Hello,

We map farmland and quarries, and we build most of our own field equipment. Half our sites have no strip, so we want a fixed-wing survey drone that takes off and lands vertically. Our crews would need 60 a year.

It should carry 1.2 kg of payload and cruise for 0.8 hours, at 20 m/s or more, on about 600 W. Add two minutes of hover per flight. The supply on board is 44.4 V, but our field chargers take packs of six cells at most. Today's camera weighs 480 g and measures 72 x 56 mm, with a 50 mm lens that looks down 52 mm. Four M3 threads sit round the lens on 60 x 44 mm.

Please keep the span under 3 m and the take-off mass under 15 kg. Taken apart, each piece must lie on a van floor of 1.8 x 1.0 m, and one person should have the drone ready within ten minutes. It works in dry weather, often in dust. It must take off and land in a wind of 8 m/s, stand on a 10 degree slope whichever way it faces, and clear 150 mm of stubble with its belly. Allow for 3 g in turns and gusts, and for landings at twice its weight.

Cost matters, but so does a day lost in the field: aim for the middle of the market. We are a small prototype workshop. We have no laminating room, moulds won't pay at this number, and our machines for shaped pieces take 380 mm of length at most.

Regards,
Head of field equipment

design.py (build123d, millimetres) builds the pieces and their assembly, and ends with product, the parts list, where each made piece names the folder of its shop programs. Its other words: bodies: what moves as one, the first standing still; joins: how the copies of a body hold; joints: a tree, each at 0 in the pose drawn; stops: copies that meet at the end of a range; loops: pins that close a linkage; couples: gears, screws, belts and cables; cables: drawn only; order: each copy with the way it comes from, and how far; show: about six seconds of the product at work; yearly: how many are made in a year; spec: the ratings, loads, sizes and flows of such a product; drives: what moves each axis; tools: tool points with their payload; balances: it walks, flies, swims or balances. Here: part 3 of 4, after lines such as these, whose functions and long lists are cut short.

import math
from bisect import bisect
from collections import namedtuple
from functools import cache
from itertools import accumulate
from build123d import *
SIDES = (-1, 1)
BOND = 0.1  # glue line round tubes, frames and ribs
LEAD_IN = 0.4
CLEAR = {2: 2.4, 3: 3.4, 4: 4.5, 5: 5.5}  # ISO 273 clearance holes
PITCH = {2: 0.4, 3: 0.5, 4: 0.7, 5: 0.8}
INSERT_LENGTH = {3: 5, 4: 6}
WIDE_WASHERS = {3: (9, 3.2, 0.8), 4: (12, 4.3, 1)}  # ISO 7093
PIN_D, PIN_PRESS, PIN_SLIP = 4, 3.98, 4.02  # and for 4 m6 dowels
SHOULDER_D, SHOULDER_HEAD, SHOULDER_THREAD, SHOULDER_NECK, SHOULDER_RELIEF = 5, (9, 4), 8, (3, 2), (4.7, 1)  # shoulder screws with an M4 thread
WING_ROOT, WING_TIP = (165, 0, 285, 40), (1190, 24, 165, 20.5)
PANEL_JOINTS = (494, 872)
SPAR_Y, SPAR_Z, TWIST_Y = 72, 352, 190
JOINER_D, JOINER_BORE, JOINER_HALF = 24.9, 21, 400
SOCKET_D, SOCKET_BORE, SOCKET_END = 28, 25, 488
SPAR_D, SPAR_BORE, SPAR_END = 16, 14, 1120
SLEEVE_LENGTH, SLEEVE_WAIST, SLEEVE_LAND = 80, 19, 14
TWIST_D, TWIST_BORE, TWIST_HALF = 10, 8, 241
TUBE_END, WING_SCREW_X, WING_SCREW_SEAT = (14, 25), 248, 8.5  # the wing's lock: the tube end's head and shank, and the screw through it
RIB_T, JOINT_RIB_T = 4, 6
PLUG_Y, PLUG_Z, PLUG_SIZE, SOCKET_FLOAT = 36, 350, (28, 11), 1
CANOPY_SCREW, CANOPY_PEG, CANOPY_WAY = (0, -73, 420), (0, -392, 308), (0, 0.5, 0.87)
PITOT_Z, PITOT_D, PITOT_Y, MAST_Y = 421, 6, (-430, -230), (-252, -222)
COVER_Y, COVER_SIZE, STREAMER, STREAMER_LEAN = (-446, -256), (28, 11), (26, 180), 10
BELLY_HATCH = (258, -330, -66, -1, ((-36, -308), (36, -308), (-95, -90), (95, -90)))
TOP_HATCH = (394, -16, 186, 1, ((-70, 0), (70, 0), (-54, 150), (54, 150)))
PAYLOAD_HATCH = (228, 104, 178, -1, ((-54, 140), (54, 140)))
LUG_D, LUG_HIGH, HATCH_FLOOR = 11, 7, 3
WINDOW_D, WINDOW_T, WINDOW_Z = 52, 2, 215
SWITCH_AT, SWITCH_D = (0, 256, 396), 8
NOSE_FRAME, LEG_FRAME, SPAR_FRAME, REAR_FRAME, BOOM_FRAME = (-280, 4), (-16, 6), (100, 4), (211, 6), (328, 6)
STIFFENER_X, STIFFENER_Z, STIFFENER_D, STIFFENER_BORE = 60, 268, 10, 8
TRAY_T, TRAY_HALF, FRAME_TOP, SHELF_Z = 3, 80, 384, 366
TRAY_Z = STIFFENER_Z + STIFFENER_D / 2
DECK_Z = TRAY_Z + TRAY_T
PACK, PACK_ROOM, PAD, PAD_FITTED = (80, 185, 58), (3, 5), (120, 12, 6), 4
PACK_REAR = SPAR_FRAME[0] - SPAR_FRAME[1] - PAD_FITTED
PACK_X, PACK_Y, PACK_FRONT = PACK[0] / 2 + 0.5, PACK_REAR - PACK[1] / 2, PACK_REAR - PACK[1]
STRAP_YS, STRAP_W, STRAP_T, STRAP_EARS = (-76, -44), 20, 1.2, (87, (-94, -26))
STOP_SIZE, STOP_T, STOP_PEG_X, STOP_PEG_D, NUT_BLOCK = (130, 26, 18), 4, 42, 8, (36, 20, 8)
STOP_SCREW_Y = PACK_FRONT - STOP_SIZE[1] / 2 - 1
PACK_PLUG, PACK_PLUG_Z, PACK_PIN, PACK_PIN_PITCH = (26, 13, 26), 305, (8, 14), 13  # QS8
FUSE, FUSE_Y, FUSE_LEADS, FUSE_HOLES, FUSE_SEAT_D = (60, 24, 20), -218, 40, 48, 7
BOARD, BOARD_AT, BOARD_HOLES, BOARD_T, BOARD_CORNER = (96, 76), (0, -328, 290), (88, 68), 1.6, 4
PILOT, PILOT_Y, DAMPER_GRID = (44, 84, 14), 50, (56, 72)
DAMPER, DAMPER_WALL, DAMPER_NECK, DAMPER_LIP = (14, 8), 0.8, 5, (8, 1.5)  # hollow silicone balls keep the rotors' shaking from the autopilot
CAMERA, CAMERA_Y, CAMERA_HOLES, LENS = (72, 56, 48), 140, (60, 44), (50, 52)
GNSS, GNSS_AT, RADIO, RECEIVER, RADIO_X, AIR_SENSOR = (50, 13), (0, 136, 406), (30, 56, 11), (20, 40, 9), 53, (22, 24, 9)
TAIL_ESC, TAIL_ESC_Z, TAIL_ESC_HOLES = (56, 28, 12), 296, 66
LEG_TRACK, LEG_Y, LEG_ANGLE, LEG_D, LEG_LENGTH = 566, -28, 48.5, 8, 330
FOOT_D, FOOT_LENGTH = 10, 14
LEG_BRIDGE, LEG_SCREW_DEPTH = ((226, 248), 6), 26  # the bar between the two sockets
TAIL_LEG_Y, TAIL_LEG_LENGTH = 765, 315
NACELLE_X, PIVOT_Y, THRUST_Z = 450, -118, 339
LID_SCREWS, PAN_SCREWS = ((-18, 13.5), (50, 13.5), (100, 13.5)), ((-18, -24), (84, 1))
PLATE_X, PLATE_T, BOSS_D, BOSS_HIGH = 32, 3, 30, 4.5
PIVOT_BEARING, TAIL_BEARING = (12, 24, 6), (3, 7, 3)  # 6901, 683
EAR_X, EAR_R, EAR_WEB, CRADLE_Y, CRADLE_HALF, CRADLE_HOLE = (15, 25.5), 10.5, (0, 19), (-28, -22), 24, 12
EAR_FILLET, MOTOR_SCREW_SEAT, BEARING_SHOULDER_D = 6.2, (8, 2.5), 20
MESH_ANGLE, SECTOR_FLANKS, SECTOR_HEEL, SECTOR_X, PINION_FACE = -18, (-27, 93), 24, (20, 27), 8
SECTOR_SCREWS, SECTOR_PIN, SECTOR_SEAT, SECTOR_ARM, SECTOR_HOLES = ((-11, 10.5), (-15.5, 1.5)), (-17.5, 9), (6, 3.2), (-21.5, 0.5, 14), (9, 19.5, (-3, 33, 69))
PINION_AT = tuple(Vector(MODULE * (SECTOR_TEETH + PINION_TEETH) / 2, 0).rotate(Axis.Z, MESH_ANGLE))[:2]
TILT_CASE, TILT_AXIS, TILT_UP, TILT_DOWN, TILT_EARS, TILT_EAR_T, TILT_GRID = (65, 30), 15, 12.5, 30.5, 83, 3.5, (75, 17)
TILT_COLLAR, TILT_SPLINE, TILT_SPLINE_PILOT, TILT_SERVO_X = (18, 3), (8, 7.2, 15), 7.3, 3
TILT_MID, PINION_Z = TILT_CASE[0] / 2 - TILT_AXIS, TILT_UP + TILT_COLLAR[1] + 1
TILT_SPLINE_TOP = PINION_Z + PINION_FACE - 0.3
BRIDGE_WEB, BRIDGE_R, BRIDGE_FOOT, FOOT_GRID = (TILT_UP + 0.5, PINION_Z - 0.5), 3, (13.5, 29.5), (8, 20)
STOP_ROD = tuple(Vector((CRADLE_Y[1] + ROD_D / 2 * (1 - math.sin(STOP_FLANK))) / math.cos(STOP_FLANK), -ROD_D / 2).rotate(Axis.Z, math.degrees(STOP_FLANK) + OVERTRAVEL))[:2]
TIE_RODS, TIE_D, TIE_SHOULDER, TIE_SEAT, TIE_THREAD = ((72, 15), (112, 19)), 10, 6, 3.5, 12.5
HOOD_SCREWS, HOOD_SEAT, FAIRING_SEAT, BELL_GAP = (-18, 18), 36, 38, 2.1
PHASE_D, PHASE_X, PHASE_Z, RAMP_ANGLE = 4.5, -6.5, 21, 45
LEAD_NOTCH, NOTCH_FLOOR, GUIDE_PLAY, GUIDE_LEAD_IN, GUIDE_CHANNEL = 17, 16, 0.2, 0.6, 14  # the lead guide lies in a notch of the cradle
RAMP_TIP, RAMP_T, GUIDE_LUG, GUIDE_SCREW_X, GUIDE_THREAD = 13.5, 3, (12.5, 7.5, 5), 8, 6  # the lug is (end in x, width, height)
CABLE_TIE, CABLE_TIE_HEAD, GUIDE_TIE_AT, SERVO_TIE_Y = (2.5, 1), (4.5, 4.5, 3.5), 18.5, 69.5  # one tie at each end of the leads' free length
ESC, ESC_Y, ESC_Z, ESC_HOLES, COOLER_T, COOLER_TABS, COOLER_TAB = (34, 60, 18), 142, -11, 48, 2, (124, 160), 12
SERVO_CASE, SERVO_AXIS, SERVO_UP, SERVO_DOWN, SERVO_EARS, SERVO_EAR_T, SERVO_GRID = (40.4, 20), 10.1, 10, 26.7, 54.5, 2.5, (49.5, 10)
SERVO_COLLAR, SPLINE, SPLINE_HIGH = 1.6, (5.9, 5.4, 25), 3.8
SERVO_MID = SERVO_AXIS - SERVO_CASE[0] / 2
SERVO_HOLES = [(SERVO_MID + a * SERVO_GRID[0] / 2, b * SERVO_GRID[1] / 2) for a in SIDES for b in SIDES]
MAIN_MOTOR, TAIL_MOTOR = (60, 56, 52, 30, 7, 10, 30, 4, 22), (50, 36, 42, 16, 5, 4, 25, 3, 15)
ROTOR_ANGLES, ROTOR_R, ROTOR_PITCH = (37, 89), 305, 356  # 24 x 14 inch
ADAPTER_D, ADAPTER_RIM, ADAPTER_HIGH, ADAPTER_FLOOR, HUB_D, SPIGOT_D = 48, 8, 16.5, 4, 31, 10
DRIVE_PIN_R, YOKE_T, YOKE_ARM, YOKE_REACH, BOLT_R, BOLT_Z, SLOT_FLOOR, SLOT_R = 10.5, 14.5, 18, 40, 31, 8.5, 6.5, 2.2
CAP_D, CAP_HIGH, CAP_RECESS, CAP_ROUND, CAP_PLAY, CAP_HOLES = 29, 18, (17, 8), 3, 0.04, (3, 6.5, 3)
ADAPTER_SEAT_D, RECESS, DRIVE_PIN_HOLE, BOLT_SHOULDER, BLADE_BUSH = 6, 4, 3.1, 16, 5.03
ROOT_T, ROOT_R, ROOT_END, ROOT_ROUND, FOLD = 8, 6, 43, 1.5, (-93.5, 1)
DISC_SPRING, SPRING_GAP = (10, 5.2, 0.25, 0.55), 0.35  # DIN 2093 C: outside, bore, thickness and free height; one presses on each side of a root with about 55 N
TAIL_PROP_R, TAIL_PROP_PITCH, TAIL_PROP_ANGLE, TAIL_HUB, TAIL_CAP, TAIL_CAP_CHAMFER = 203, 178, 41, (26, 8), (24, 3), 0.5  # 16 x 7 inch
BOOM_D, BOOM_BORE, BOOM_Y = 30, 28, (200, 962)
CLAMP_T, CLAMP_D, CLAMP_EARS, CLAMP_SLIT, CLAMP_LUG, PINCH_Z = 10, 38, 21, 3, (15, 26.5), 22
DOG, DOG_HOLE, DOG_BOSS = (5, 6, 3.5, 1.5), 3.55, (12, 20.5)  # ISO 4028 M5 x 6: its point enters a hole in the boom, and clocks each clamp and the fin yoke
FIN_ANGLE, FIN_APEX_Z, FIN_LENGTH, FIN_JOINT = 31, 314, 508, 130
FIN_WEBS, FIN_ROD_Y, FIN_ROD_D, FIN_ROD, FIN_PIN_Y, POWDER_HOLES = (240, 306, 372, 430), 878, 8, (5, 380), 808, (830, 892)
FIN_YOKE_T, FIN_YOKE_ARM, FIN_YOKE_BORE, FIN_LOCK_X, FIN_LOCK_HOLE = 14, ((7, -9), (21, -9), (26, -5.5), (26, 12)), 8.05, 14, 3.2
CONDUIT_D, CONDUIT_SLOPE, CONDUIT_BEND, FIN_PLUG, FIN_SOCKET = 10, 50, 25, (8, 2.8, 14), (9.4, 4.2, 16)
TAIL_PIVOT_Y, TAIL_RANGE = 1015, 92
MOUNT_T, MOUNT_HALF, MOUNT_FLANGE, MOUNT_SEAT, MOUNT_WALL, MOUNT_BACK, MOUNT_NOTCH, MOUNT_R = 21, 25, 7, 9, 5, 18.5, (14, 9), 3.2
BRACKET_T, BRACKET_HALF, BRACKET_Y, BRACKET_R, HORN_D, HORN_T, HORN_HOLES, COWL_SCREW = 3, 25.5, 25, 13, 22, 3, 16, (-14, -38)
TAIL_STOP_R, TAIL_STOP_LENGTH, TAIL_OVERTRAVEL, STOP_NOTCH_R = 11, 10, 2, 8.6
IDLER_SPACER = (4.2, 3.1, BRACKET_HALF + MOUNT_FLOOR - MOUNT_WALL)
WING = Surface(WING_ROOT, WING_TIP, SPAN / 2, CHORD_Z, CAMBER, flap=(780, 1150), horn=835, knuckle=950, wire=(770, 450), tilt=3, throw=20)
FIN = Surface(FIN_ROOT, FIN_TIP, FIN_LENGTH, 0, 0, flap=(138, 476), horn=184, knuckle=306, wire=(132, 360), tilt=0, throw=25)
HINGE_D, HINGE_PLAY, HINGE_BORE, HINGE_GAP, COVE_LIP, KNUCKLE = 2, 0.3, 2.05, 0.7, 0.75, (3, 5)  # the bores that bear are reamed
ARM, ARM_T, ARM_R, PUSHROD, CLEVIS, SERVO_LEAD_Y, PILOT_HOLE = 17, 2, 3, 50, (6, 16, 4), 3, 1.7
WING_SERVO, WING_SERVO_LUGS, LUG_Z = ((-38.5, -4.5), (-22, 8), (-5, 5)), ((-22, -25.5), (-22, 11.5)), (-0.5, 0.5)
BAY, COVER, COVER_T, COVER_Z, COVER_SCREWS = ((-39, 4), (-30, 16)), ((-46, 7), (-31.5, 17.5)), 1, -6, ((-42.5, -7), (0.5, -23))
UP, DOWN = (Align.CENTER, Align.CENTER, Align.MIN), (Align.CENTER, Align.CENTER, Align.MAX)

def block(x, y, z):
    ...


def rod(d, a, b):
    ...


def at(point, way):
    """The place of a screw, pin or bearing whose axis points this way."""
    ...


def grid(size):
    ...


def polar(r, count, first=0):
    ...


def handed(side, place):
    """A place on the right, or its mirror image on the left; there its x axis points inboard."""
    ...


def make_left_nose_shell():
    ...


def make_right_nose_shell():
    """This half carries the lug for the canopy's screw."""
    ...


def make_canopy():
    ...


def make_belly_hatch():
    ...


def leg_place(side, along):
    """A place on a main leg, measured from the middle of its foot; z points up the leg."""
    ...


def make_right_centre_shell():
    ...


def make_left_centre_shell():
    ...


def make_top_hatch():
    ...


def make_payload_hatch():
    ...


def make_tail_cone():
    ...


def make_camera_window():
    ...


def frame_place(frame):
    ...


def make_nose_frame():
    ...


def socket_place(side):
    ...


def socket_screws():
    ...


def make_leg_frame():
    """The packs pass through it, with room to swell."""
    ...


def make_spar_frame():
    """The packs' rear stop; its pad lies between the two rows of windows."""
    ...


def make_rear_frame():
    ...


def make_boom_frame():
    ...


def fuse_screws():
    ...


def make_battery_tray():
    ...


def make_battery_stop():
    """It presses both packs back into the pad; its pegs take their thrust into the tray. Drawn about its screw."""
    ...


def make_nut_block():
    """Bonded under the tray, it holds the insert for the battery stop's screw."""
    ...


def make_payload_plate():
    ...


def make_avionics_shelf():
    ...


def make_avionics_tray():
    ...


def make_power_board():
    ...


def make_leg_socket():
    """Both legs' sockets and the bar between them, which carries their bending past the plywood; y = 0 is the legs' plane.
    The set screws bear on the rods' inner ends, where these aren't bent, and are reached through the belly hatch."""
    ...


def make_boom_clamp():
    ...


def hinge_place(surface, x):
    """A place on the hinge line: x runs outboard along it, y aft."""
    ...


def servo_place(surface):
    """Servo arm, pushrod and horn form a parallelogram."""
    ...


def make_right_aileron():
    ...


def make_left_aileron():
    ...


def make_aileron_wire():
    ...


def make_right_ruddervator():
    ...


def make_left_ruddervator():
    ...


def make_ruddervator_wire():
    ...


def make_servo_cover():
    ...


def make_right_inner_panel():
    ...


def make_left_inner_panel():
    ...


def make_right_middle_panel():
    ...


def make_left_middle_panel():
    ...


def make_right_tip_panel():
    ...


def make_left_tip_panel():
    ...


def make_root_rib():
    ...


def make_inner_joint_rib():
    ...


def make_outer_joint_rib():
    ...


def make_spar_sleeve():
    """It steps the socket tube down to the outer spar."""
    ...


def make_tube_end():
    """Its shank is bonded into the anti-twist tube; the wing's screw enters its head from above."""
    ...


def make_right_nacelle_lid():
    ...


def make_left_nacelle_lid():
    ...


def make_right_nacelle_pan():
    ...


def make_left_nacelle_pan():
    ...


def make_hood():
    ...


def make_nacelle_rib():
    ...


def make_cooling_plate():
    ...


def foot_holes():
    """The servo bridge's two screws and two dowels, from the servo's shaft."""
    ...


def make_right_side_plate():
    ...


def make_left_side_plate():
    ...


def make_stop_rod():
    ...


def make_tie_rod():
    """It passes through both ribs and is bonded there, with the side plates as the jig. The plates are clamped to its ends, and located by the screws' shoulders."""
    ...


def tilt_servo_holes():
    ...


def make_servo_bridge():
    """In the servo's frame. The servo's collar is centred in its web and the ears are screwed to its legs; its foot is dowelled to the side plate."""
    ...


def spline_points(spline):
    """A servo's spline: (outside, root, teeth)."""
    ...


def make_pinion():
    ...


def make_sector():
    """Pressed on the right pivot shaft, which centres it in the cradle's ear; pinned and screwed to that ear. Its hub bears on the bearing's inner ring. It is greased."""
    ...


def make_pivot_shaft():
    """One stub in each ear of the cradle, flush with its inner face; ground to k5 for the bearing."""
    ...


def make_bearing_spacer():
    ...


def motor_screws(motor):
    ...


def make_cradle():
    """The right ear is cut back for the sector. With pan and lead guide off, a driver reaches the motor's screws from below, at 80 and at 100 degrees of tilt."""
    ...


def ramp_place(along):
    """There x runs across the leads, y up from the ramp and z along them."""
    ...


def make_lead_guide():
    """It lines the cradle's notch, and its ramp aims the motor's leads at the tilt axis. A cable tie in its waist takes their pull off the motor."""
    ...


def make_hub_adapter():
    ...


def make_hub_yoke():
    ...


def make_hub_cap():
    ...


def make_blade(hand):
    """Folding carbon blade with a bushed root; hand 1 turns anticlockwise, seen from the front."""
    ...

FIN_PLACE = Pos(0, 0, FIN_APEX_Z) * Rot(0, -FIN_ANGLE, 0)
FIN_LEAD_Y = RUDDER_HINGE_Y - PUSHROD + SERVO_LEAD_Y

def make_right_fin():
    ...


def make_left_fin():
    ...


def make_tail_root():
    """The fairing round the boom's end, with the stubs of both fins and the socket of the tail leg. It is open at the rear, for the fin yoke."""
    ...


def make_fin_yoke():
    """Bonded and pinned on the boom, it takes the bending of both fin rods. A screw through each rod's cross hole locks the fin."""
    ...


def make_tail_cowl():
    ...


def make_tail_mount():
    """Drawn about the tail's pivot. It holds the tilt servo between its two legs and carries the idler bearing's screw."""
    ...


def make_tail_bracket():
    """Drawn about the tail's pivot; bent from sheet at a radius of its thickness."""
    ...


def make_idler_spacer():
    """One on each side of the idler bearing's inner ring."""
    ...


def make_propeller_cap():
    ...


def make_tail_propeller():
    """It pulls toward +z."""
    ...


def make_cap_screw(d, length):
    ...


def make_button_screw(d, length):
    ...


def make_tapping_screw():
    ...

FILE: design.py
def make_set_screw(d, length):
    with BuildPart() as piece:
        Cylinder(d / 2, length, align=DOWN)
        with BuildSketch():
            RegularPolygon(d / 4, 6, major_radius=False)
        extrude(amount=-d / 2, mode=Mode.SUBTRACT)
    return piece.part


@cache
def make_dog_screw():
    d, length, dog, dog_length = DOG
    with BuildPart() as piece:
        add(make_set_screw(d, length - dog_length))
        add(rod(dog, (0, 0, dog_length - length), (0, 0, -length)))
    return piece.part


@cache
def make_shoulder_screw(shoulder):
    """z = 0 is the shoulder's end."""
    (head, high), (neck, neck_length), (relief, relief_length) = SHOULDER_HEAD, SHOULDER_NECK, SHOULDER_RELIEF
    with BuildPart() as piece:
        with Locations((0, 0, shoulder)):
            Cylinder(head / 2, high, align=UP)
            Cylinder(relief / 2, relief_length, align=DOWN)
        chamfer(piece.edges().group_by(Axis.Z)[-1], 0.04 * head)
        with BuildSketch(Plane.XY.offset(shoulder + high)):
            RegularPolygon(SHOULDER_D / 4, 6, major_radius=False)
        extrude(amount=-high / 2, mode=Mode.SUBTRACT)
        Cylinder(SHOULDER_D / 2, shoulder - relief_length, align=UP)
        chamfer(piece.edges().group_by(Axis.Z)[0], 0.03 * SHOULDER_D)
        Cylinder(neck / 2, neck_length, align=DOWN)
        with Locations((0, 0, -neck_length)):
            Cylinder(2, SHOULDER_THREAD - neck_length, align=DOWN)
        chamfer(piece.edges().group_by(Axis.Z)[0], 0.6 * PITCH[4])
    return piece.part


def make_countersunk_screw():
    with BuildPart() as piece:  # ISO 10642 M3 x 8
        Cone(1.5, 3.36, 1.86, align=DOWN)
        Cylinder(1.5, 8, align=DOWN)
        with BuildSketch():
            RegularPolygon(1, 6, major_radius=False)
        extrude(amount=-1.3, mode=Mode.SUBTRACT)
    return piece.part


@cache
def make_disc_spring():
    """Unloaded; it stands on its outer edge."""
    outside, bore, thick, high = DISC_SPRING
    with BuildPart() as disc:
        with BuildSketch(Plane.XZ):
            Polygon((outside / 2, 0), (outside / 2, thick), (bore / 2, high), (bore / 2, high - thick), align=None)
        revolve(axis=Axis.Z)
    return disc.part


def make_thumb_screw():
    with BuildPart() as piece:  # DIN 464 M4 x 12
        add(rod(16, (0, 0, 6), (0, 0, 9.5)))
        chamfer(piece.edges().filter_by(GeomType.CIRCLE), LEAD_IN)
        Cylinder(4, 6, align=UP)
        Cylinder(2, 12, align=DOWN)
    return piece.part


@cache
def make_lock_nut(d):
    flats, high = {3: (5.5, 4), 4: (7, 5)}[d]  # ISO 10511
    with BuildPart() as nut:
        with BuildSketch():
            RegularPolygon(flats / 2, 6, major_radius=False)
        extrude(amount=0.8 * d)
        Cylinder(0.47 * flats, high, align=UP)
        Hole(d / 2)
    return nut.part


@cache
def make_pushrod_nut():
    with BuildPart() as nut:
        with BuildSketch():
            RegularPolygon(2, 6, major_radius=False)  # ISO 4032 M2
        extrude(amount=1.6)
        Hole(1)
    return nut.part


@cache
def make_tube(d, bore, length, align=UP):
    """Tubes, rods, dowels, inserts and bearing rings."""
    with BuildPart() as tube:
        Cylinder(d / 2, length, align=align)
        if bore:
            Hole(bore / 2)
    return tube.part


def make_insert(d):
    return make_tube(d + 1, d, INSERT_LENGTH[d], DOWN)


def make_inner_ring(bore, outside, width):
    return make_tube(bore + 0.32 * (outside - bore), bore, width)


def make_outer_ring(bore, outside, width):
    return make_tube(outside, bore + 0.36 * (outside - bore), width)


def make_boom():
    """Drilled in one jig for the three dog screws and the two ruddervator leads; z runs aft and y down."""
    dogs = ((BOOM_FRAME[0] + CLAMP_T / 2, 1), (FIN_ROD_Y, -1), (BOOM_Y[1] - CLAMP_T / 2, 1))
    (x, y), = polar(BOOM_D, 1, CONDUIT_SLOPE - FIN_ANGLE)
    with BuildPart() as boom:
        add(make_tube(BOOM_D, BOOM_BORE, BOOM_Y[1] - BOOM_Y[0]))
        add([rod(DOG_HOLE, (0, 0, along - BOOM_Y[0]), (0, way * BOOM_D, along - BOOM_Y[0])) for along, way in dogs], mode=Mode.SUBTRACT)
        for side in SIDES:
            add(rod(CONDUIT_D, (0, 0, FIN_LEAD_Y - BOOM_Y[0]), (side * x, y, FIN_LEAD_Y - BOOM_Y[0])), mode=Mode.SUBTRACT)
    return boom.part


def make_fin_rod():
    with BuildPart() as piece:
        add(make_tube(FIN_ROD_D, 0, FIN_ROD[1] - FIN_ROD[0]))
        chamfer(piece.edges().sort_by(Axis.Z)[0], LEAD_IN)
        add(rod(FIN_LOCK_HOLE, *((0, side * FIN_ROD_D, FIN_LOCK_X - FIN_ROD[0]) for side in SIDES)), mode=Mode.SUBTRACT)
    return piece.part


def make_foot():
    with BuildPart() as foot:
        Cylinder(FOOT_D / 2, FOOT_LENGTH - FOOT_D / 2, align=UP)
        Sphere(FOOT_D / 2)
        Cylinder(LEG_D / 2, FOOT_LENGTH, align=UP, mode=Mode.SUBTRACT)
    return foot.part


def make_stator(motor):
    bell, length, stator, stack, base, shaft, _, thread, _ = motor
    with BuildPart() as piece:
        Cylinder(bell / 2 - 1, base, align=UP)
        Cylinder(shaft / 2 + 5, length - 7.5, align=UP)
        with BuildSketch(Plane.XY.offset((base + length - 7 - stack) / 2)):
            Circle(stator / 2)
            with PolarLocations(stator / 2, 12):
                Rectangle(stator / 2.5, 2, mode=Mode.SUBTRACT)
        extrude(amount=stack)
        Hole(shaft / 2 + 0.03)
        add([rod(thread, (x, y, 0), (x, y, base + 0.1)) for x, y in motor_screws(motor)], mode=Mode.SUBTRACT)
    return piece.part


def make_bell(motor):
    bell, length, stator, _, base, shaft, _, _, circle = motor
    with BuildPart() as piece:
        add(rod(bell, (0, 0, base + 0.8), (0, 0, length)))
        chamfer(piece.edges().sort_by(Axis.Z)[-1], 3)
        add(rod(stator + 1, (0, 0, 0), (0, 0, length - 7)), mode=Mode.SUBTRACT)
        add([rod(d, (x, y, length - 8), (x, y, length)) for d, spots in ((3, polar(circle / 2, 4, 45)), (bell / 8, polar(0.345 * bell, 10))) for x, y in spots], mode=Mode.SUBTRACT)
        add(rod(shaft - 0.02, (0, 0, 1), (0, 0, length + 3)))
    return piece.part


def make_servo_case():
    """Standard size; z = 0 is the underside of its ears."""
    with BuildPart() as case:
        with BuildSketch(Plane.XY.offset(-SERVO_DOWN)):
            with Locations((SERVO_MID, 0)):
                RectangleRounded(*SERVO_CASE, 1)
        extrude(amount=SERVO_DOWN + SERVO_UP)
        with BuildSketch():
            with Locations((SERVO_MID, 0)):
                RectangleRounded(SERVO_EARS, SERVO_CASE[1], 1.6)
            with Locations(*SERVO_HOLES):
                Circle(2.2, mode=Mode.SUBTRACT)
        extrude(amount=SERVO_EAR_T)
        add([rod(d, (x, 0, 0), (x, 0, SERVO_UP + SERVO_COLLAR)) for d, x in ((13, 0), (10, -8))])
        with Locations((0, 0, SERVO_UP + SERVO_COLLAR)):
            Hole(SPLINE[0] / 2 + 0.05, 6)
    return case.part


def make_servo_output():
    top = SERVO_UP + SERVO_COLLAR
    with BuildPart() as output:
        add(rod(SPLINE[0], (0, 0, top - 6), (0, 0, top + 0.3)))
        with BuildSketch(Plane.XY.offset(top)):
            Polygon(*spline_points(SPLINE), align=None)
        extrude(amount=SPLINE_HIGH)
        with Locations((0, 0, top + SPLINE_HIGH)):
            Hole(1.5, 6)
    return output.part


def make_tilt_servo():
    """z = 0 is the underside of its ears."""
    with BuildPart() as case:
        with BuildSketch(Plane.XY.offset(-TILT_DOWN)):
            with Locations((TILT_MID, 0)):
                RectangleRounded(*TILT_CASE, BRIDGE_R)
        extrude(amount=TILT_DOWN + TILT_UP)
        with BuildSketch():
            with Locations((TILT_MID, 0)):
                RectangleRounded(TILT_EARS, TILT_CASE[1], BRIDGE_R)
            with Locations(*tilt_servo_holes()):
                Circle(CLEAR[4] / 2, mode=Mode.SUBTRACT)
        extrude(amount=TILT_EAR_T)
        Cylinder(TILT_COLLAR[0] / 2 - 0.01, TILT_UP + TILT_COLLAR[1], align=UP)
        with Locations((0, 0, TILT_UP + TILT_COLLAR[1])):
            Hole(TILT_SPLINE[0] / 2 + 1.05, 10)
    return case.part


def make_tilt_servo_output():
    with BuildPart() as output:
        add(rod(TILT_SPLINE[0] + 2, (0, 0, TILT_UP + TILT_COLLAR[1] - 10), (0, 0, PINION_Z)))
        with BuildSketch(Plane.XY.offset(PINION_Z)):
            Polygon(*spline_points(TILT_SPLINE), align=None)
        extrude(amount=TILT_SPLINE_TOP - PINION_Z)
        with Locations((0, 0, TILT_SPLINE_TOP)):
            Hole(2, 9)
    return output.part


def make_servo_horn():
    """In the servo's frame."""
    face, foot = BRACKET_HALF - MOUNT_SEAT, SERVO_UP + SERVO_COLLAR + 0.4
    with BuildPart() as horn:
        add([rod(HORN_D, (0, 0, face - HORN_T), (0, 0, face)), rod(9, (0, 0, foot), (0, 0, face))])
        with BuildSketch(Plane.XY.offset(foot)):
            Polygon(*spline_points(SPLINE), align=None)
        extrude(amount=SPLINE_HIGH - 0.4, mode=Mode.SUBTRACT)
        add([rod(3.2, (0, 0, foot), (0, 0, face)), *(rod(3, (x, y, foot), (x, y, face)) for x, y in polar(HORN_HOLES / 2, 4, 45))], mode=Mode.SUBTRACT)
    return horn.part

def make_wing_servo():
    """Its shaft lies along x."""
    with BuildPart() as case:
        add(block(*WING_SERVO))
        fillet(case.edges().filter_by(Axis.X), 1)
        with BuildSketch(Plane.XY.offset(LUG_Z[0])):
            with Locations((WING_SERVO_LUGS[0][0], sum(WING_SERVO[1]) / 2)):
                SlotCenterToCenter(WING_SERVO_LUGS[1][1] - WING_SERVO_LUGS[0][1], 6, rotation=90)
            with Locations(*WING_SERVO_LUGS):
                Circle(CLEAR[2] / 2, mode=Mode.SUBTRACT)
        extrude(amount=LUG_Z[1] - LUG_Z[0])
        add(rod(5.1, (-10, 0, 0), (0, 0, 0)), mode=Mode.SUBTRACT)
    return case.part


def make_servo_arm():
    with BuildPart() as arm:
        with BuildSketch(Plane.YZ):
            with Locations((0, -ARM / 2)):
                SlotCenterToCenter(ARM, 2 * ARM_R - 0.5, rotation=90)
            with Locations((0, -ARM)):
                Circle(HINGE_D / 2 + 0.03, mode=Mode.SUBTRACT)
        extrude(amount=ARM_T / 2, both=True)
        add([rod(5, (-10, 0, 0), (0, 0, 0)), rod(7, (-4, 0, 0), (ARM_T, 0, 0))])
    return arm.part


def make_clevis():
    wide, long, barrel = CLEVIS
    with BuildPart() as clevis:
        with BuildSketch(Plane.YZ):
            with Locations((3, 0)):
                RectangleRounded(12, barrel + 0.5, 1.5)
            Circle(HINGE_D / 2 - 0.01, mode=Mode.SUBTRACT)
        extrude(amount=wide / 2, both=True)
        add(rod(barrel, (0, 8, 0), (0, long, 0)))
        add([block((-ARM_T / 2 - 0.15, ARM_T / 2 + 0.15), (-4, 7), (-4, 4)), rod(2, (0, 6, 0), (0, long, 0))], mode=Mode.SUBTRACT)
    return clevis.part


def make_case(size, rounding=2, holes=()):
    """The case of a bought electronic unit; holes: M3 threads in its underside."""
    with BuildPart() as case:
        with BuildSketch():
            RectangleRounded(*size[:2], rounding)
        extrude(amount=size[2])
        chamfer(case.edges().group_by(Axis.Z)[-1], rounding / 2.5)
        for x, y in holes:
            add(rod(3, (x, y, 0), (x, y, 6)), mode=Mode.SUBTRACT)
    return case.part


def pack_pins(y, z, d):
    return [rod(d, (side * PACK_PIN_PITCH / 2, y, z), (side * PACK_PIN_PITCH / 2, y + PACK_PIN[1], z)) for side in SIDES]


def make_battery_pack():
    """Its socket lies in its front face."""
    with BuildPart() as pack:
        add(make_case(PACK, 3))
        add(pack_pins(-PACK[1] / 2, PACK_PLUG_Z - DECK_Z, PACK_PIN[0]), mode=Mode.SUBTRACT)
    return pack.part


def make_pack_plug():
    with BuildPart() as plug:
        with BuildSketch(Plane.XZ) as outline:
            Rectangle(*PACK_PLUG[:2])
            chamfer(outline.vertices().group_by(Axis.X)[0], 3)
        extrude(amount=PACK_PLUG[2])
        add(pack_pins(0, 0, PACK_PIN[0] + 0.02))
    return plug.part


def make_main_controller():
    with BuildPart() as controller:
        add(make_case(ESC, 2, [(0, side * ESC_HOLES / 2) for side in SIDES]))
        with Locations((0, 0, ESC[2])), GridLocations(4, 1, 7, 1):
            Box(2, 0.55 * ESC[1], 8, mode=Mode.SUBTRACT)
    return controller.part


def make_tail_controller():
    with BuildPart() as controller:
        with BuildSketch():
            SlotCenterToCenter(TAIL_ESC_HOLES, 9)
            with GridLocations(TAIL_ESC_HOLES, 1, 2, 1):
                Circle(CLEAR[3] / 2, mode=Mode.SUBTRACT)
        extrude(amount=2)
        add(make_case(TAIL_ESC))
    return controller.part


def make_radio(size):
    with BuildPart() as radio:
        add(make_case(size))
        add(rod(size[2] / 2, (0, 0, size[2] / 2), (0, size[1] / 2 + 50, size[2] / 2)))  # aerial
    return radio.part


def make_gnss():
    with BuildPart() as receiver:
        Cylinder(GNSS[0] / 2, GNSS[1], align=DOWN)
        fillet(receiver.edges().filter_by(GeomType.CIRCLE), 2)
    return receiver.part


def make_camera():
    with BuildPart() as camera:
        add(make_case(CAMERA, 3, grid(CAMERA_HOLES)))
        Cylinder(LENS[0] / 2, LENS[1], align=DOWN)
        add(rod(LENS[0] - 12, (0, 0, -LENS[1]), (0, 0, 2 - LENS[1])), mode=Mode.SUBTRACT)
    return camera.part


def make_damper():
    """Its lips are folded and pulled through the holes of shelf and tray."""
    (ball, high), wall = DAMPER, DAMPER_WALL
    length = high + 2 * (TRAY_T + DAMPER_LIP[1])
    with BuildPart() as damper:
        with BuildSketch(Plane.XZ), Locations((0, high / 2)):
            SlotOverall(ball, high)
            Rectangle(DAMPER_NECK, length)
            with GridLocations(1, length - DAMPER_LIP[1], 1, 2):
                RectangleRounded(*DAMPER_LIP, LEAD_IN)
            SlotOverall(ball - 2 * wall, high - 2 * wall, mode=Mode.SUBTRACT)
            Rectangle(DAMPER_NECK - 2 * wall, length, mode=Mode.SUBTRACT)
            split(bisect_by=Plane.YZ)
        revolve(axis=Axis.Z)
    return damper.part


def make_strap():
    """It runs round both packs, the tray and the stiffening tubes; drawn in (x, z)."""
    half, top, low = PACK[0] + 1, DECK_Z + PACK[2], STIFFENER_Z - STIFFENER_D / 2
    with BuildPart() as strap:
        with BuildSketch():
            inner = Polygon((-half, top), (-half, TRAY_Z - 0.5), (-STIFFENER_X - 2, low), (STIFFENER_X + 2, low), (half, TRAY_Z - 0.5), (half, top), align=None)
            offset(amount=STRAP_T)
            add(inner, mode=Mode.SUBTRACT)
        extrude(amount=STRAP_W / 2, both=True)
    return strap.part


def cable_tie(corners, head):
    """Drawn tight round these corners and cut off at its head, which stands on the upper side."""
    with BuildPart() as tie:
        with BuildSketch():
            inner = Polygon(*corners, align=None)
            offset(amount=CABLE_TIE[1])
            add(inner, mode=Mode.SUBTRACT)
        extrude(amount=CABLE_TIE[0] / 2, both=True)
        with Locations(head):
            Box(CABLE_TIE_HEAD[0], CABLE_TIE_HEAD[2], CABLE_TIE_HEAD[1], align=(Align.CENTER, Align.MIN, Align.CENTER))
    return tie.part


def make_guide_tie():
    """Round the motor's leads and the guide's ramp."""
    half, r = GUIDE_CHANNEL / 2, PHASE_D / 2
    return cable_tie(((-half, -r - RAMP_T), (half, -r - RAMP_T), (half, r), (-half, r)), (0, r))


def make_servo_tie():
    """Round the motor's leads, the tilt servo and its bridge; drawn in (x, z), from the servo's shaft."""
    left, right, half, lane = TILT_SERVO_X - TILT_DOWN, TILT_SERVO_X + BRIDGE_WEB[1], TILT_CASE[1] / 2, GUIDE_CHANNEL / 2
    return cable_tie(((left, -half), (PHASE_X - lane, -half - PHASE_D), (PHASE_X + lane, -half - PHASE_D), (right, -half), (right, half), (left, half)), (TILT_SERVO_X, half))


def make_switch():
    with BuildPart() as switch:
        Cylinder(SWITCH_D / 2, 12, align=DOWN)
        Cylinder(SWITCH_D / 2 + 1.5, 1, align=UP)
        Cylinder(SWITCH_D / 2 - 1, 2.5, align=UP)
    return switch.part


def connector_pins(grip, length):
    return [rod(d - grip, (x, 0, 1), (x, 0, -length)) for d, x in ((3.5, -9), (3.5, -2), (1.5, 4), (1.5, 7), (1.5, 10))]


def make_wing_plug():
    with BuildPart() as plug:
        Box(*PLUG_SIZE, 12, align=UP)
        add(connector_pins(0, 8))
    return plug.part


def make_wing_socket():
    with BuildPart() as socket:
        Box(*PLUG_SIZE, 14, align=DOWN)
        add(connector_pins(0.02, 8.5), mode=Mode.SUBTRACT)
    return socket.part


def make_fin_plug():
    """Half of it stands out of the fin's root."""
    with BuildPart() as plug:
        Box(*FIN_PLUG)
    return plug.part


def make_fin_socket():
    with BuildPart() as socket:
        Box(*FIN_SOCKET, align=DOWN)
        fillet(socket.edges().filter_by(Axis.Z), 1)
        Box(FIN_PLUG[0] - 0.02, FIN_PLUG[1] - 0.02, FIN_PLUG[2], mode=Mode.SUBTRACT)
    return socket.part


def make_battery_pad():
    with BuildPart() as pad:
        Box(*PAD, align=UP)
    return pad.part


def make_pitot():
    with BuildPart() as pitot:
        Cylinder(PITOT_D / 2, PITOT_Y[1] - PITOT_Y[0], align=UP)
        fillet(pitot.edges().sort_by(Axis.Z)[-1], 1.8)
        Hole(0.8)
    return pitot.part


def make_pitot_cover():
    """A padded sleeve with its warning streamer; drawn about the pitot's axis."""
    with BuildPart() as cover:
        with BuildSketch(Plane.XZ.offset(-COVER_Y[1])):
            SlotOverall(*COVER_SIZE)
        extrude(amount=COVER_Y[1] - COVER_Y[0])
        with BuildSketch(Plane.XZ.offset(-COVER_Y[0] - 2)):
            Rectangle(*STREAMER, rotation=-STREAMER_LEAN, align=(Align.CENTER, Align.MAX))
        extrude(amount=1.2)
        add(rod(PITOT_D + BOND, (0, PITOT_Y[0], 0), (0, COVER_Y[1], 0)), mode=Mode.SUBTRACT)
    return cover.part


# ---- Where the pieces go; lists run left, right

FORWARD, AFT, FLIP, ACROSS = Rot(90, 0, 0), Rot(-90, 0, 0), Rot(0, 180, 0), Location(Plane.YZ)
ROOT_X = WING_ROOT[0]
NACELLES = [Pos(side * NACELLE_X, PIVOT_Y, THRUST_Z) for side in SIDES]
TILT_SERVOS = [nacelle * Pos(TILT_SERVO_X, *PINION_AT) * ACROSS for nacelle in NACELLES]
PINIONS = [servo * Rot(0, 0, MESH_ANGLE) for servo in TILT_SERVOS]
MOTORS = [nacelle * Pos(0, CRADLE_Y[0], 0) * FORWARD for nacelle in NACELLES]
BELLS = [motor * Rot(0, 0, angle) for motor, angle in zip(MOTORS, ROTOR_ANGLES)]
ADAPTERS = [bell * Pos(0, 0, MAIN_MOTOR[1]) for bell in BELLS]
YOKES = [adapter * Pos(0, 0, ADAPTER_HIGH) for adapter in ADAPTERS]
BLADES = [yoke * Pos(0, 0, BOLT_Z) * Rot(0, 0, 120 * k) for yoke in YOKES for k in range(3)]
FINS = [handed(side, FIN_PLACE) for side in SIDES]
FLAPS = [(side, name, surface, base) for name, surface, base in (("aileron", WING, Location()), ("ruddervator", FIN, FIN_PLACE)) for side in SIDES]
SERVOS = [(side, handed(side, base * servo_place(surface))) for side, _, surface, base in FLAPS]
TAIL = Pos(0, TAIL_PIVOT_Y, THRUST_Z)
TAIL_SERVO = TAIL * Pos(MOUNT_SEAT, 0, 0) * ACROSS
TAIL_MOTOR_PLACE = TAIL * Pos(0, BRACKET_Y + BRACKET_T, 0) * AFT
TAIL_PROP = TAIL_MOTOR_PLACE * Pos(0, 0, TAIL_MOTOR[1]) * Rot(0, 0, -TAIL_PROP_ANGLE)
CLAMPS = [Pos(0, y, THRUST_Z) * FORWARD for y in (BOOM_FRAME[0] + CLAMP_T, BOOM_Y[1])]
HATCHES = (BELLY_HATCH, TOP_HATCH, PAYLOAD_HATCH)
SHELF_TOP = SHELF_Z + TRAY_T
PILOT_Z = SHELF_TOP + DAMPER[1] + TRAY_T
IDLER_X = -BRACKET_HALF - BRACKET_T
BATTERY_STOP = Pos(0, STOP_SCREW_Y, DECK_Z)
DOG_SEAT = BOOM_D / 2 + DOG[1] - DOG[3]


def spanwise(side, x0, x1, y=0, z=0):
    """The place of a piece that reaches along its z from x0 to x1, on either side."""
    return Pos(min(side * x0, side * x1), y, z) * ACROSS


def outward(side, x, y, z=0):
    """The place of a piece whose z points outboard and whose x points aft."""
    return Plane((side * x, y, z), (0, 1, 0), (side, 0, 0)).location


def on_sides(x, spots):
    """Screws that point inward from both sides of each nacelle."""
    return [nacelle * at((side * x, y, z), (side, 0, 0)) for nacelle in NACELLES for side in SIDES for y, z in spots]


if __name__ == "__main__":
    hood, cradle, sector, pinion, yoke = make_hood(), make_cradle(), make_sector(), make_pinion(), make_hub_yoke()
    left_blade, right_blade = make_blade(-1), make_blade(1)
    assembly = Compound(children=[
        Location() * make_left_centre_shell(),  # Left centre shell-1
        Location() * make_right_centre_shell(),  # Right centre shell-1
        Location() * make_left_nose_shell(),  # Left nose shell-1
        Location() * make_right_nose_shell(),  # Right nose shell-1
        Location() * make_tail_cone(),  # Tail cone-1
        Location() * make_canopy(),  # Canopy-1
        Location() * make_belly_hatch(),  # Belly hatch-1
        Location() * make_top_hatch(),  # Top hatch-1
        Location() * make_payload_hatch(),  # Payload hatch-1
        Pos(0, CAMERA_Y, WINDOW_Z) * make_camera_window(),  # Camera window-1
        *[at((x, y, z), (0, 0, way)) * make_insert(3) for z, _, _, way, screws in HATCHES for x, y in screws],  # Hatch insert
        *[at((x, y, z + way * HATCH_FLOOR), (0, 0, way)) * make_button_screw(3, 8) for z, _, _, way, screws in HATCHES for x, y in screws],  # Hatch screw
        Pos(CANOPY_SCREW) * make_insert(4),  # Canopy insert-1
        Pos(CANOPY_SCREW) * Pos(0, 0, 4) * make_button_screw(4, 10),  # Canopy screw-1
        Pos(0, PITOT_Y[1], PITOT_Z) * FORWARD * make_pitot(),  # Pitot tube-1
        Pos(0, 0, PITOT_Z) * make_pitot_cover(),  # Pitot cover-1
        Pos(0, MAST_Y[1] + 17, PITOT_Z - 19) * FLIP * make_case(AIR_SENSOR),  # Airspeed sensor-1
        frame_place(NOSE_FRAME) * make_nose_frame(),  # Nose frame-1
        frame_place(LEG_FRAME) * make_leg_frame(),  # Leg frame-1
        frame_place(SPAR_FRAME) * make_spar_frame(),  # Spar frame-1
        frame_place(REAR_FRAME) * make_rear_frame(),  # Rear frame-1
        frame_place(BOOM_FRAME) * make_boom_frame(),  # Boom frame-1
        *[Pos(side * STIFFENER_X, REAR_FRAME[0], STIFFENER_Z) * FORWARD * make_tube(STIFFENER_D, STIFFENER_BORE, REAR_FRAME[0] - NOSE_FRAME[0] + NOSE_FRAME[1]) for side in SIDES],  # Stiffening tube
        Pos(0, 0, TRAY_Z) * make_battery_tray(),  # Battery tray-1
        Pos(0, PACK_REAR + PAD_FITTED, DECK_Z + PACK[2] / 2 + 2) * FORWARD * make_battery_pad(),  # Battery pad-1
        BATTERY_STOP * make_battery_stop(),  # Battery stop-1
        BATTERY_STOP * Pos(0, 0, -TRAY_T) * make_nut_block(),  # Nut block-1
        BATTERY_STOP * Pos(0, 0, -TRAY_T) * make_insert(4),  # Stop insert-1
        BATTERY_STOP * Pos(0, 0, STOP_T) * make_thumb_screw(),  # Thumb screw-1
        *[Pos(side * PACK_X, PACK_Y, DECK_Z) * make_battery_pack() for side in SIDES],  # Battery pack
        *[Pos(side * PACK_X, PACK_FRONT, PACK_PLUG_Z) * make_pack_plug() for side in SIDES],  # Pack plug
        Pos(0, FUSE_Y, TRAY_Z) * FLIP * make_case(FUSE, 2, polar(FUSE_HOLES / 2, 2)),  # Main fuse-1
        *[Pos(x, y, DECK_Z - 0.14) * make_countersunk_screw() for x, y in fuse_screws()],  # Fuse screw
        *[Pos(0, y, 0) * FORWARD * make_strap() for y in STRAP_YS],  # Battery strap
        Pos(BOARD_AT) * make_power_board(),  # Power board-1
        *[Pos(BOARD_AT) * Pos(x, y) * make_insert(3) for x, y in grid(BOARD_HOLES)],  # Board insert
        *[Pos(BOARD_AT) * Pos(x, y, BOARD_T) * make_button_screw(3, 6) for x, y in grid(BOARD_HOLES)],  # Board screw
        Pos(0, PILOT_Y, SHELF_Z) * make_avionics_shelf(),  # Avionics shelf-1
        *[Pos(x, PILOT_Y + y, SHELF_TOP) * make_damper() for x, y in grid(DAMPER_GRID)],  # Damper
        Pos(0, PILOT_Y, PILOT_Z - TRAY_T) * make_avionics_tray(),  # Avionics tray-1
        Pos(0, PILOT_Y, PILOT_Z) * make_case(PILOT),  # Autopilot-1
        Pos(-RADIO_X, PILOT_Y, SHELF_TOP) * make_radio(RADIO),  # Telemetry radio-1
        Pos(RADIO_X, PILOT_Y, SHELF_TOP) * make_radio(RECEIVER),  # Control receiver-1
        Pos(GNSS_AT) * make_gnss(),  # Satellite receiver-1
        Pos(SWITCH_AT) * make_switch(),  # Arming switch-1
        Pos(0, CAMERA_Y, TRAY_Z) * make_payload_plate(),  # Payload plate-1
        Pos(0, CAMERA_Y, DECK_Z) * make_camera(),  # Camera-1
        *[at((x, CAMERA_Y + y, TRAY_Z), (0, 0, -1)) * make_button_screw(3, 8) for x, y in grid(CAMERA_HOLES)],  # Camera screw
        Pos(0, REAR_FRAME[0] - REAR_FRAME[1], TAIL_ESC_Z) * FORWARD * make_tail_controller(),  # Tail speed controller-1
        *[Pos(side * TAIL_ESC_HOLES / 2, REAR_FRAME[0] - REAR_FRAME[1] - 2, TAIL_ESC_Z) * FORWARD * make_button_screw(3, 14) for side in SIDES],  # Tail controller screw
        *[Pos(side * TAIL_ESC_HOLES / 2, REAR_FRAME[0], TAIL_ESC_Z) * AFT * make_lock_nut(3) for side in SIDES],  # Tail controller nut
        Pos(0, LEG_Y, 0) * make_leg_socket(),  # Leg socket-1
        *[Pos(p.X, LEG_FRAME[0], p.Z) * AFT * make_tube(*WIDE_WASHERS[3]) for p in socket_screws()],  # Socket washer
        *[Pos(p.X, LEG_FRAME[0] + WIDE_WASHERS[3][2], p.Z) * AFT * make_button_screw(3, 16) for p in socket_screws()],  # Socket screw
        *[leg_place(side, 0) * make_tube(LEG_D, 0, LEG_LENGTH) for side in SIDES],  # Main leg
        *[socket_place(side) * Pos(0, -LEG_D / 2 - 5, LEG_SCREW_DEPTH) * FORWARD * make_set_screw(4, 5) for side in SIDES],  # Leg screw
        Pos(0, TAIL_LEG_Y, FOOT_D / 2) * make_tube(LEG_D, LEG_D - 2, TAIL_LEG_LENGTH),  # Tail leg-1
        *[place * make_foot() for place in (leg_place(-1, 0), leg_place(1, 0), Pos(0, TAIL_LEG_Y, FOOT_D / 2))],  # Foot
        # Wing
        spanwise(1, -JOINER_HALF, JOINER_HALF, SPAR_Y, SPAR_Z) * make_tube(JOINER_D, JOINER_BORE, 2 * JOINER_HALF),  # Wing joiner-1
        spanwise(1, -TWIST_HALF, TWIST_HALF, TWIST_Y, SPAR_Z) * make_tube(TWIST_D, TWIST_BORE, 2 * TWIST_HALF),  # Anti-twist tube-1
        Location() * make_left_inner_panel(),  # Left inner panel-1
        Location() * make_right_inner_panel(),  # Right inner panel-1
        Location() * make_left_middle_panel(),  # Left middle panel-1
        Location() * make_right_middle_panel(),  # Right middle panel-1
        Location() * make_left_tip_panel(),  # Left tip panel-1
        Location() * make_right_tip_panel(),  # Right tip panel-1
        Location() * make_left_aileron(),  # Left aileron-1
        Location() * make_right_aileron(),  # Right aileron-1
        *[spanwise(side, ROOT_X, ROOT_X + RIB_T) * make_root_rib() for side in SIDES],  # Root rib
        *[spanwise(side, PANEL_JOINTS[0] - JOINT_RIB_T / 2, PANEL_JOINTS[0] + JOINT_RIB_T / 2) * make_inner_joint_rib() for side in SIDES],  # Inner joint rib
        *[spanwise(side, PANEL_JOINTS[1] - JOINT_RIB_T / 2, PANEL_JOINTS[1] + JOINT_RIB_T / 2) * make_outer_joint_rib() for side in SIDES],  # Outer joint rib
        *[spanwise(side, ROOT_X, SOCKET_END, SPAR_Y, SPAR_Z) * make_tube(SOCKET_D, SOCKET_BORE, SOCKET_END - ROOT_X) for side in SIDES],  # Socket tube
        *[spanwise(side, SOCKET_END - SLEEVE_LENGTH, SOCKET_END, SPAR_Y, SPAR_Z) * make_spar_sleeve() for side in SIDES],  # Spar sleeve
        *[spanwise(side, SOCKET_END - SLEEVE_LENGTH, SPAR_END, SPAR_Y, SPAR_Z) * make_tube(SPAR_D, SPAR_BORE, SPAR_END - SOCKET_END + SLEEVE_LENGTH) for side in SIDES],  # Outer spar
        *[outward(side, TWIST_HALF, TWIST_Y, SPAR_Z) * make_tube_end() for side in SIDES],  # Tube end
        *[Pos(side * WING_SCREW_X, TWIST_Y, SPAR_Z + WING_SCREW_SEAT) * make_button_screw(4, 12) for side in SIDES],  # Wing screw
        *[outward(side, ROOT_X, PLUG_Y, PLUG_Z) * make_wing_plug() for side in SIDES],  # Wing plug
        *[outward(side, ROOT_X, PLUG_Y, PLUG_Z) * make_wing_socket() for side in SIDES],  # Wing socket
        *[handed(side, hinge_place(WING, WING.wire[0])) * Rot(0, side * 90, 0) * make_aileron_wire() for side in SIDES],  # Aileron wire
        # Servos and linkages of ailerons and ruddervators
        *[place * Rot(0, 90 - 90 * side, 0) * make_wing_servo() for side, place in SERVOS],  # Surface servo
        *[place * Rot(0, 0, 90 - 90 * side) * make_servo_arm() for side, place in SERVOS],  # Servo arm
        *[place * Pos(side * x, y, LUG_Z[0]) * FLIP * make_tapping_screw() for side, place in SERVOS for x, y in WING_SERVO_LUGS],  # Lug screw
        *[place * Pos(0, 0, COVER_Z - COVER_T / 2) * Rot(0, 90 - 90 * side, 0) * make_servo_cover() for side, place in SERVOS],  # Servo cover
        *[place * Pos(side * x, y, COVER_Z - COVER_T) * FLIP * make_tapping_screw() for side, place in SERVOS for x, y in COVER_SCREWS],  # Cover screw
        *[place * Pos(0, PUSHROD - 10, -ARM) * AFT * make_tube(2, 0, PUSHROD - 20, DOWN) for _, place in SERVOS],  # Pushrod
        *[place * Pos(0, y, -ARM) * Rot(0, 0, turn) * make_clevis() for _, place in SERVOS for y, turn in ((0, 0), (PUSHROD, 180))],  # Clevis
        *[place * Pos(0, y, -ARM) * turn * make_pushrod_nut() for _, place in SERVOS for y, turn in ((CLEVIS[1], AFT), (PUSHROD - CLEVIS[1], FORWARD))],  # Pushrod nut
        *[place * Pos(-CLEVIS[0] / 2, y, -ARM) * ACROSS * make_tube(HINGE_D, 0, CLEVIS[0]) for _, place in SERVOS for y in (0, PUSHROD)],  # Clevis pin
        # Nacelles
        *[nacelle * spanwise(side, PLATE_X - RIB_T, PLATE_X) * make_nacelle_rib() for nacelle in NACELLES for side in SIDES],  # Nacelle rib
        *[nacelle * Pos(0, ESC_Y, ESC_Z - COOLER_T) * make_cooling_plate() for nacelle in NACELLES],  # Cooling plate
        *[nacelle * Pos(0, ESC_Y, ESC_Z) * make_main_controller() for nacelle in NACELLES],  # Main speed controller
        *[nacelle * Pos(0, ESC_Y + way * ESC_HOLES / 2, ESC_Z - COOLER_T) * FLIP * make_button_screw(3, 6) for nacelle in NACELLES for way in SIDES],  # Controller screw
        *[nacelle * make_left_side_plate() for nacelle in NACELLES],  # Left side plate
        *[nacelle * make_right_side_plate() for nacelle in NACELLES],  # Right side plate
        *[nacelle * Pos(0, y, z) * ACROSS * make_tie_rod() for nacelle in NACELLES for y, z in TIE_RODS],  # Tie rod
        *[place * make_shoulder_screw(TIE_SHOULDER) for place in on_sides(PLATE_X + PLATE_T - TIE_SHOULDER, TIE_RODS)],  # Tie screw
        *[nacelle * Pos(0, *STOP_ROD) * ACROSS * make_stop_rod() for nacelle in NACELLES],  # Stop rod
        *[place * make_button_screw(4, 12) for place in on_sides(PLATE_X + PLATE_T, [STOP_ROD])],  # Stop screw
        *[place * make_servo_bridge() for place in TILT_SERVOS],  # Servo bridge
        *[place * Pos(x, y, PLATE_X + PLATE_T - TILT_SERVO_X) * make_button_screw(4, 10) for place in TILT_SERVOS for x, y in foot_holes()[0]],  # Bridge screw
        *[place * Pos(x, y, PLATE_X + PLATE_T - TILT_SERVO_X) * FLIP * make_tube(3, 0, 8) for place in TILT_SERVOS for x, y in foot_holes()[1]],  # Bridge dowel
        *[place * make_tilt_servo() for place in TILT_SERVOS],  # Tilt servo
        *[place * make_tilt_servo_output() for place in PINIONS],  # Tilt servo output
        *[place * Pos(x, y) * FLIP * make_button_screw(4, 12) for place in TILT_SERVOS for x, y in tilt_servo_holes()],  # Tilt servo screw
        *[place * Pos(0, 0, PINION_Z) * pinion for place in PINIONS],  # Pinion
        *[place * Pos(0, 0, PINION_Z + PINION_FACE) * make_tube(*WIDE_WASHERS[4]) for place in PINIONS],  # Spline washer
        *[place * Pos(0, 0, PINION_Z + PINION_FACE + WIDE_WASHERS[4][2]) * make_button_screw(4, 8) for place in PINIONS],  # Spline screw
        *[nacelle * cradle for nacelle in NACELLES],  # Cradle
        *[place * make_pivot_shaft() for place in on_sides(EAR_X[0], [(0, 0)])],  # Pivot shaft
        *[nacelle * Pos(-sum(EAR_X) / 2, PIVOT_BEARING[0] / 2 + 5, 0) * AFT * make_set_screw(4, 5) for nacelle in NACELLES],  # Cradle screw
        *[nacelle * Pos(SECTOR_X[0], 0, 0) * ACROSS * sector for nacelle in NACELLES],  # Sector
        *[nacelle * Pos(EAR_X[0], *SECTOR_PIN) * ACROSS * make_tube(PIN_D, 0, 12) for nacelle in NACELLES],  # Sector pin
        *[nacelle * Pos(SECTOR_X[1] - SECTOR_SEAT[1], y, z) * ACROSS * make_cap_screw(3, 8) for nacelle in NACELLES for y, z in SECTOR_SCREWS],  # Sector screw
        *[nacelle * at((-EAR_X[1], 0, 0), (-1, 0, 0)) * make_bearing_spacer() for nacelle in NACELLES],  # Bearing spacer
        *[place * make_inner_ring(*PIVOT_BEARING) for place in on_sides(PLATE_X - BOSS_HIGH, [(0, 0)])],  # Pivot bearing inner ring
        *[place * make_outer_ring(*PIVOT_BEARING) for place in on_sides(PLATE_X - BOSS_HIGH, [(0, 0)])],  # Pivot bearing outer ring
        *[nacelle * make_lead_guide() for nacelle in NACELLES],  # Lead guide
        *[nacelle * Pos(GUIDE_SCREW_X, sum(CRADLE_Y) / 2, CRADLE_HALF + GUIDE_LUG[2]) * make_cap_screw(3, 10) for nacelle in NACELLES],  # Guide screw
        *[nacelle * ramp_place(GUIDE_TIE_AT) * make_guide_tie() for nacelle in NACELLES],  # Guide tie
        *[nacelle * Pos(0, SERVO_TIE_Y, PINION_AT[1]) * FORWARD * make_servo_tie() for nacelle in NACELLES],  # Servo tie
        *[nacelle * hood for nacelle in NACELLES],  # Hood
        *[nacelle * Pos(x, sum(CRADLE_Y) / 2, HOOD_SEAT) * make_button_screw(3, 20) for nacelle in NACELLES for x in HOOD_SCREWS],  # Hood screw
        NACELLES[0] * make_left_nacelle_lid(),  # Left nacelle lid-1
        NACELLES[1] * make_right_nacelle_lid(),  # Right nacelle lid-1
        NACELLES[0] * make_left_nacelle_pan(),  # Left nacelle pan-1
        NACELLES[1] * make_right_nacelle_pan(),  # Right nacelle pan-1
        *[place * make_button_screw(3, 6) for place in on_sides(FAIRING_SEAT, LID_SCREWS + PAN_SCREWS)],  # Fairing screw
        # Proprotors
        *[place * make_stator(MAIN_MOTOR) for place in MOTORS],  # Main motor stator
        *[place * make_bell(MAIN_MOTOR) for place in BELLS],  # Main motor bell
        *[place * Pos(x, y, MOTOR_SCREW_SEAT[1] + CRADLE_Y[0] - CRADLE_Y[1]) * FLIP * make_button_screw(4, 10) for place in MOTORS for x, y in motor_screws(MAIN_MOTOR)],  # Motor screw
        *[place * make_hub_adapter() for place in ADAPTERS],  # Hub adapter
        *[place * Pos(x, y, ADAPTER_FLOOR) * make_cap_screw(3, 10) for place in ADAPTERS for x, y in polar(MAIN_MOTOR[8] / 2, 4, 45)],  # Adapter screw
        *[place * Pos(x, y, -6) * make_tube(3, 0, 12) for place in YOKES for x, y in polar(DRIVE_PIN_R, 2, 90)],  # Drive pin
        *[place * yoke for place in YOKES],  # Hub yoke
        *[place * Pos(0, 0, YOKE_T) * make_hub_cap() for place in YOKES],  # Hub cap
        *[place * Pos(0, 0, YOKE_T + CAP_HIGH - CAP_RECESS[1]) * make_cap_screw(5, 16) for place in YOKES],  # Cap screw
        *[place * left_blade for place in BLADES[:3]],  # Left rotor blade
        *[place * right_blade for place in BLADES[3:]],  # Right rotor blade

        *[place * at((BOLT_R, side * (ROOT_T / 2 + SPRING_GAP), 0), (0, -side, 0)) * make_disc_spring() for place in BLADES for side in SIDES],  # Blade washer
        *[place * Pos(BOLT_R, YOKE_ARM / 2 - BOLT_SHOULDER, 0) * AFT * make_shoulder_screw(BOLT_SHOULDER) for place in BLADES],  # Blade bolt
        *[place * Pos(BOLT_R, -YOKE_ARM / 2, 0) * FORWARD * make_lock_nut(4) for place in BLADES],  # Blade nut
        # Tail
        Pos(0, BOOM_Y[0], THRUST_Z) * AFT * make_boom(),  # Tail boom-1
        *[place * make_boom_clamp() for place in CLAMPS],  # Boom clamp
        *[place * Pos(CLAMP_LUG[0] / 2, PINCH_Z, CLAMP_T / 2) * ACROSS * make_cap_screw(3, 14) for place in CLAMPS],  # Pinch screw
        *[Pos(side * CLAMP_EARS, BOOM_FRAME[0] + CLAMP_T, THRUST_Z) * AFT * make_button_screw(3, 22) for side in SIDES],  # Clamp screw
        *[Pos(side * CLAMP_EARS, BOOM_FRAME[0] - BOOM_FRAME[1], THRUST_Z) * FORWARD * make_lock_nut(3) for side in SIDES],  # Clamp nut
        Location() * make_tail_root(),  # Tail root-1
        Pos(0, FIN_ROD_Y, THRUST_Z) * make_fin_yoke(),  # Fin yoke-1
        *[place * Pos(0, -DOG_SEAT, CLAMP_T / 2) * FORWARD * make_dog_screw() for place in CLAMPS],  # Dog screw
        Pos(0, FIN_ROD_Y, THRUST_Z + DOG_SEAT) * make_dog_screw(),  # Dog screw-3
        FINS[0] * make_left_fin(),  # Left fin-1
        FINS[1] * make_right_fin(),  # Right fin-1
        FINS[0] * make_left_ruddervator(),  # Left ruddervator-1
        FINS[1] * make_right_ruddervator(),  # Right ruddervator-1
        *[fin * hinge_place(FIN, 0) * spanwise(side, FIN.wire[0], sum(FIN.wire)) * make_ruddervator_wire() for side, fin in zip(SIDES, FINS)],  # Ruddervator wire
        *[fin * outward(side, FIN_ROD[0], FIN_ROD_Y) * make_fin_rod() for side, fin in zip(SIDES, FINS)],  # Fin rod
        *[fin * spanwise(side, FIN_JOINT - 10, FIN_JOINT + 10, FIN_PIN_Y) * make_tube(4, 0, 20) for side, fin in zip(SIDES, FINS)],  # Fin pin
        *[fin * outward(side, FIN_JOINT, FIN_LEAD_Y) * make_fin_plug() for side, fin in zip(SIDES, FINS)],  # Fin plug
        *[fin * outward(side, FIN_JOINT, FIN_LEAD_Y) * make_fin_socket() for side, fin in zip(SIDES, FINS)],  # Fin socket
        *[fin * Pos(side * FIN_LOCK_X, FIN_ROD_Y, FIN_YOKE_ARM[0][1]) * FLIP * make_button_screw(3, 12) for side, fin in zip(SIDES, FINS)],  # Fin screw
        TAIL * make_tail_mount(),  # Tail mount-1
        TAIL * Pos(IDLER_X, -TAIL_STOP_R, 0) * ACROSS * make_tube(PIN_D, 0, TAIL_STOP_LENGTH),  # Tail stop pin-1
        *[Pos(side * CLAMP_EARS, BOOM_Y[1] - CLAMP_T, THRUST_Z) * FORWARD * make_button_screw(3, 16) for side in SIDES],  # Mount screw
        TAIL_SERVO * make_servo_case(),  # Tail servo-1
        TAIL_SERVO * make_servo_output(),  # Tail servo output-1
        *[TAIL_SERVO * Pos(x, y, SERVO_EAR_T) * make_button_screw(3, 8) for x, y in SERVO_HOLES],  # Tail servo screw
        Location() * make_tail_cowl(),  # Tail cowl-1
        *[TAIL * at((*COWL_SCREW, way * (MOUNT_T / 2 + 3)), (0, 0, way)) * make_button_screw(3, 12) for way in SIDES],  # Cowl screw
        TAIL_SERVO * make_servo_horn(),  # Servo horn-1
        TAIL * Pos(BRACKET_HALF, 0, 0) * ACROSS * make_button_screw(3, 6),  # Horn screw-1
        TAIL * make_tail_bracket(),  # Tail bracket-1
        *[TAIL * Pos(-IDLER_X, y, z) * ACROSS * make_button_screw(3, 6) for y, z in polar(HORN_HOLES / 2, 4, 45)],  # Bracket screw
        TAIL * Pos(IDLER_X, 0, 0) * ACROSS * make_inner_ring(*TAIL_BEARING),  # Idler bearing inner ring-1
        TAIL * Pos(IDLER_X, 0, 0) * ACROSS * make_outer_ring(*TAIL_BEARING),  # Idler bearing outer ring-1
        *[TAIL * Pos(x, 0, 0) * ACROSS * make_idler_spacer() for x in (-BRACKET_HALF, IDLER_X - IDLER_SPACER[2])],  # Idler spacer
        TAIL * at((IDLER_X - IDLER_SPACER[2], 0, 0), (-1, 0, 0)) * make_button_screw(3, 12),  # Idler screw-1
        TAIL_MOTOR_PLACE * make_stator(TAIL_MOTOR),  # Tail motor stator-1
        TAIL_MOTOR_PLACE * Rot(0, 0, 45 - TAIL_PROP_ANGLE) * make_bell(TAIL_MOTOR),  # Tail motor bell-1
        *[TAIL_MOTOR_PLACE * Pos(x, y, -BRACKET_T) * FLIP * make_button_screw(3, 8) for x, y in motor_screws(TAIL_MOTOR)],  # Tail motor screw
        TAIL_PROP * Pos(0, 0, TAIL_HUB[1] / 2) * FLIP * make_tail_propeller(),  # Tail propeller-1
        TAIL_PROP * Pos(0, 0, TAIL_HUB[1]) * make_propeller_cap(),  # Propeller cap-1
        *[TAIL_PROP * Pos(x, y, TAIL_HUB[1] + TAIL_CAP[1]) * make_button_screw(3, 16) for x, y in polar(TAIL_MOTOR[8] / 2, 2, 90)],  # Propeller screw
    ])


# ---- Pieces

HANDS = ("Left", "Right")
CARBON_DENSITY = 1.55e-3


def made(material, finish, *names):
    return {name: {"folder": name.lower().replace(" ", "_").replace("-", "_"), "material": material, "finish": finish} for name in names}


def both_hands(*names):
    return [f"{hand} {name}" for name in names for hand in HANDS]


def standard(size, *names):
    return {name: {"bought": size} for name in names}
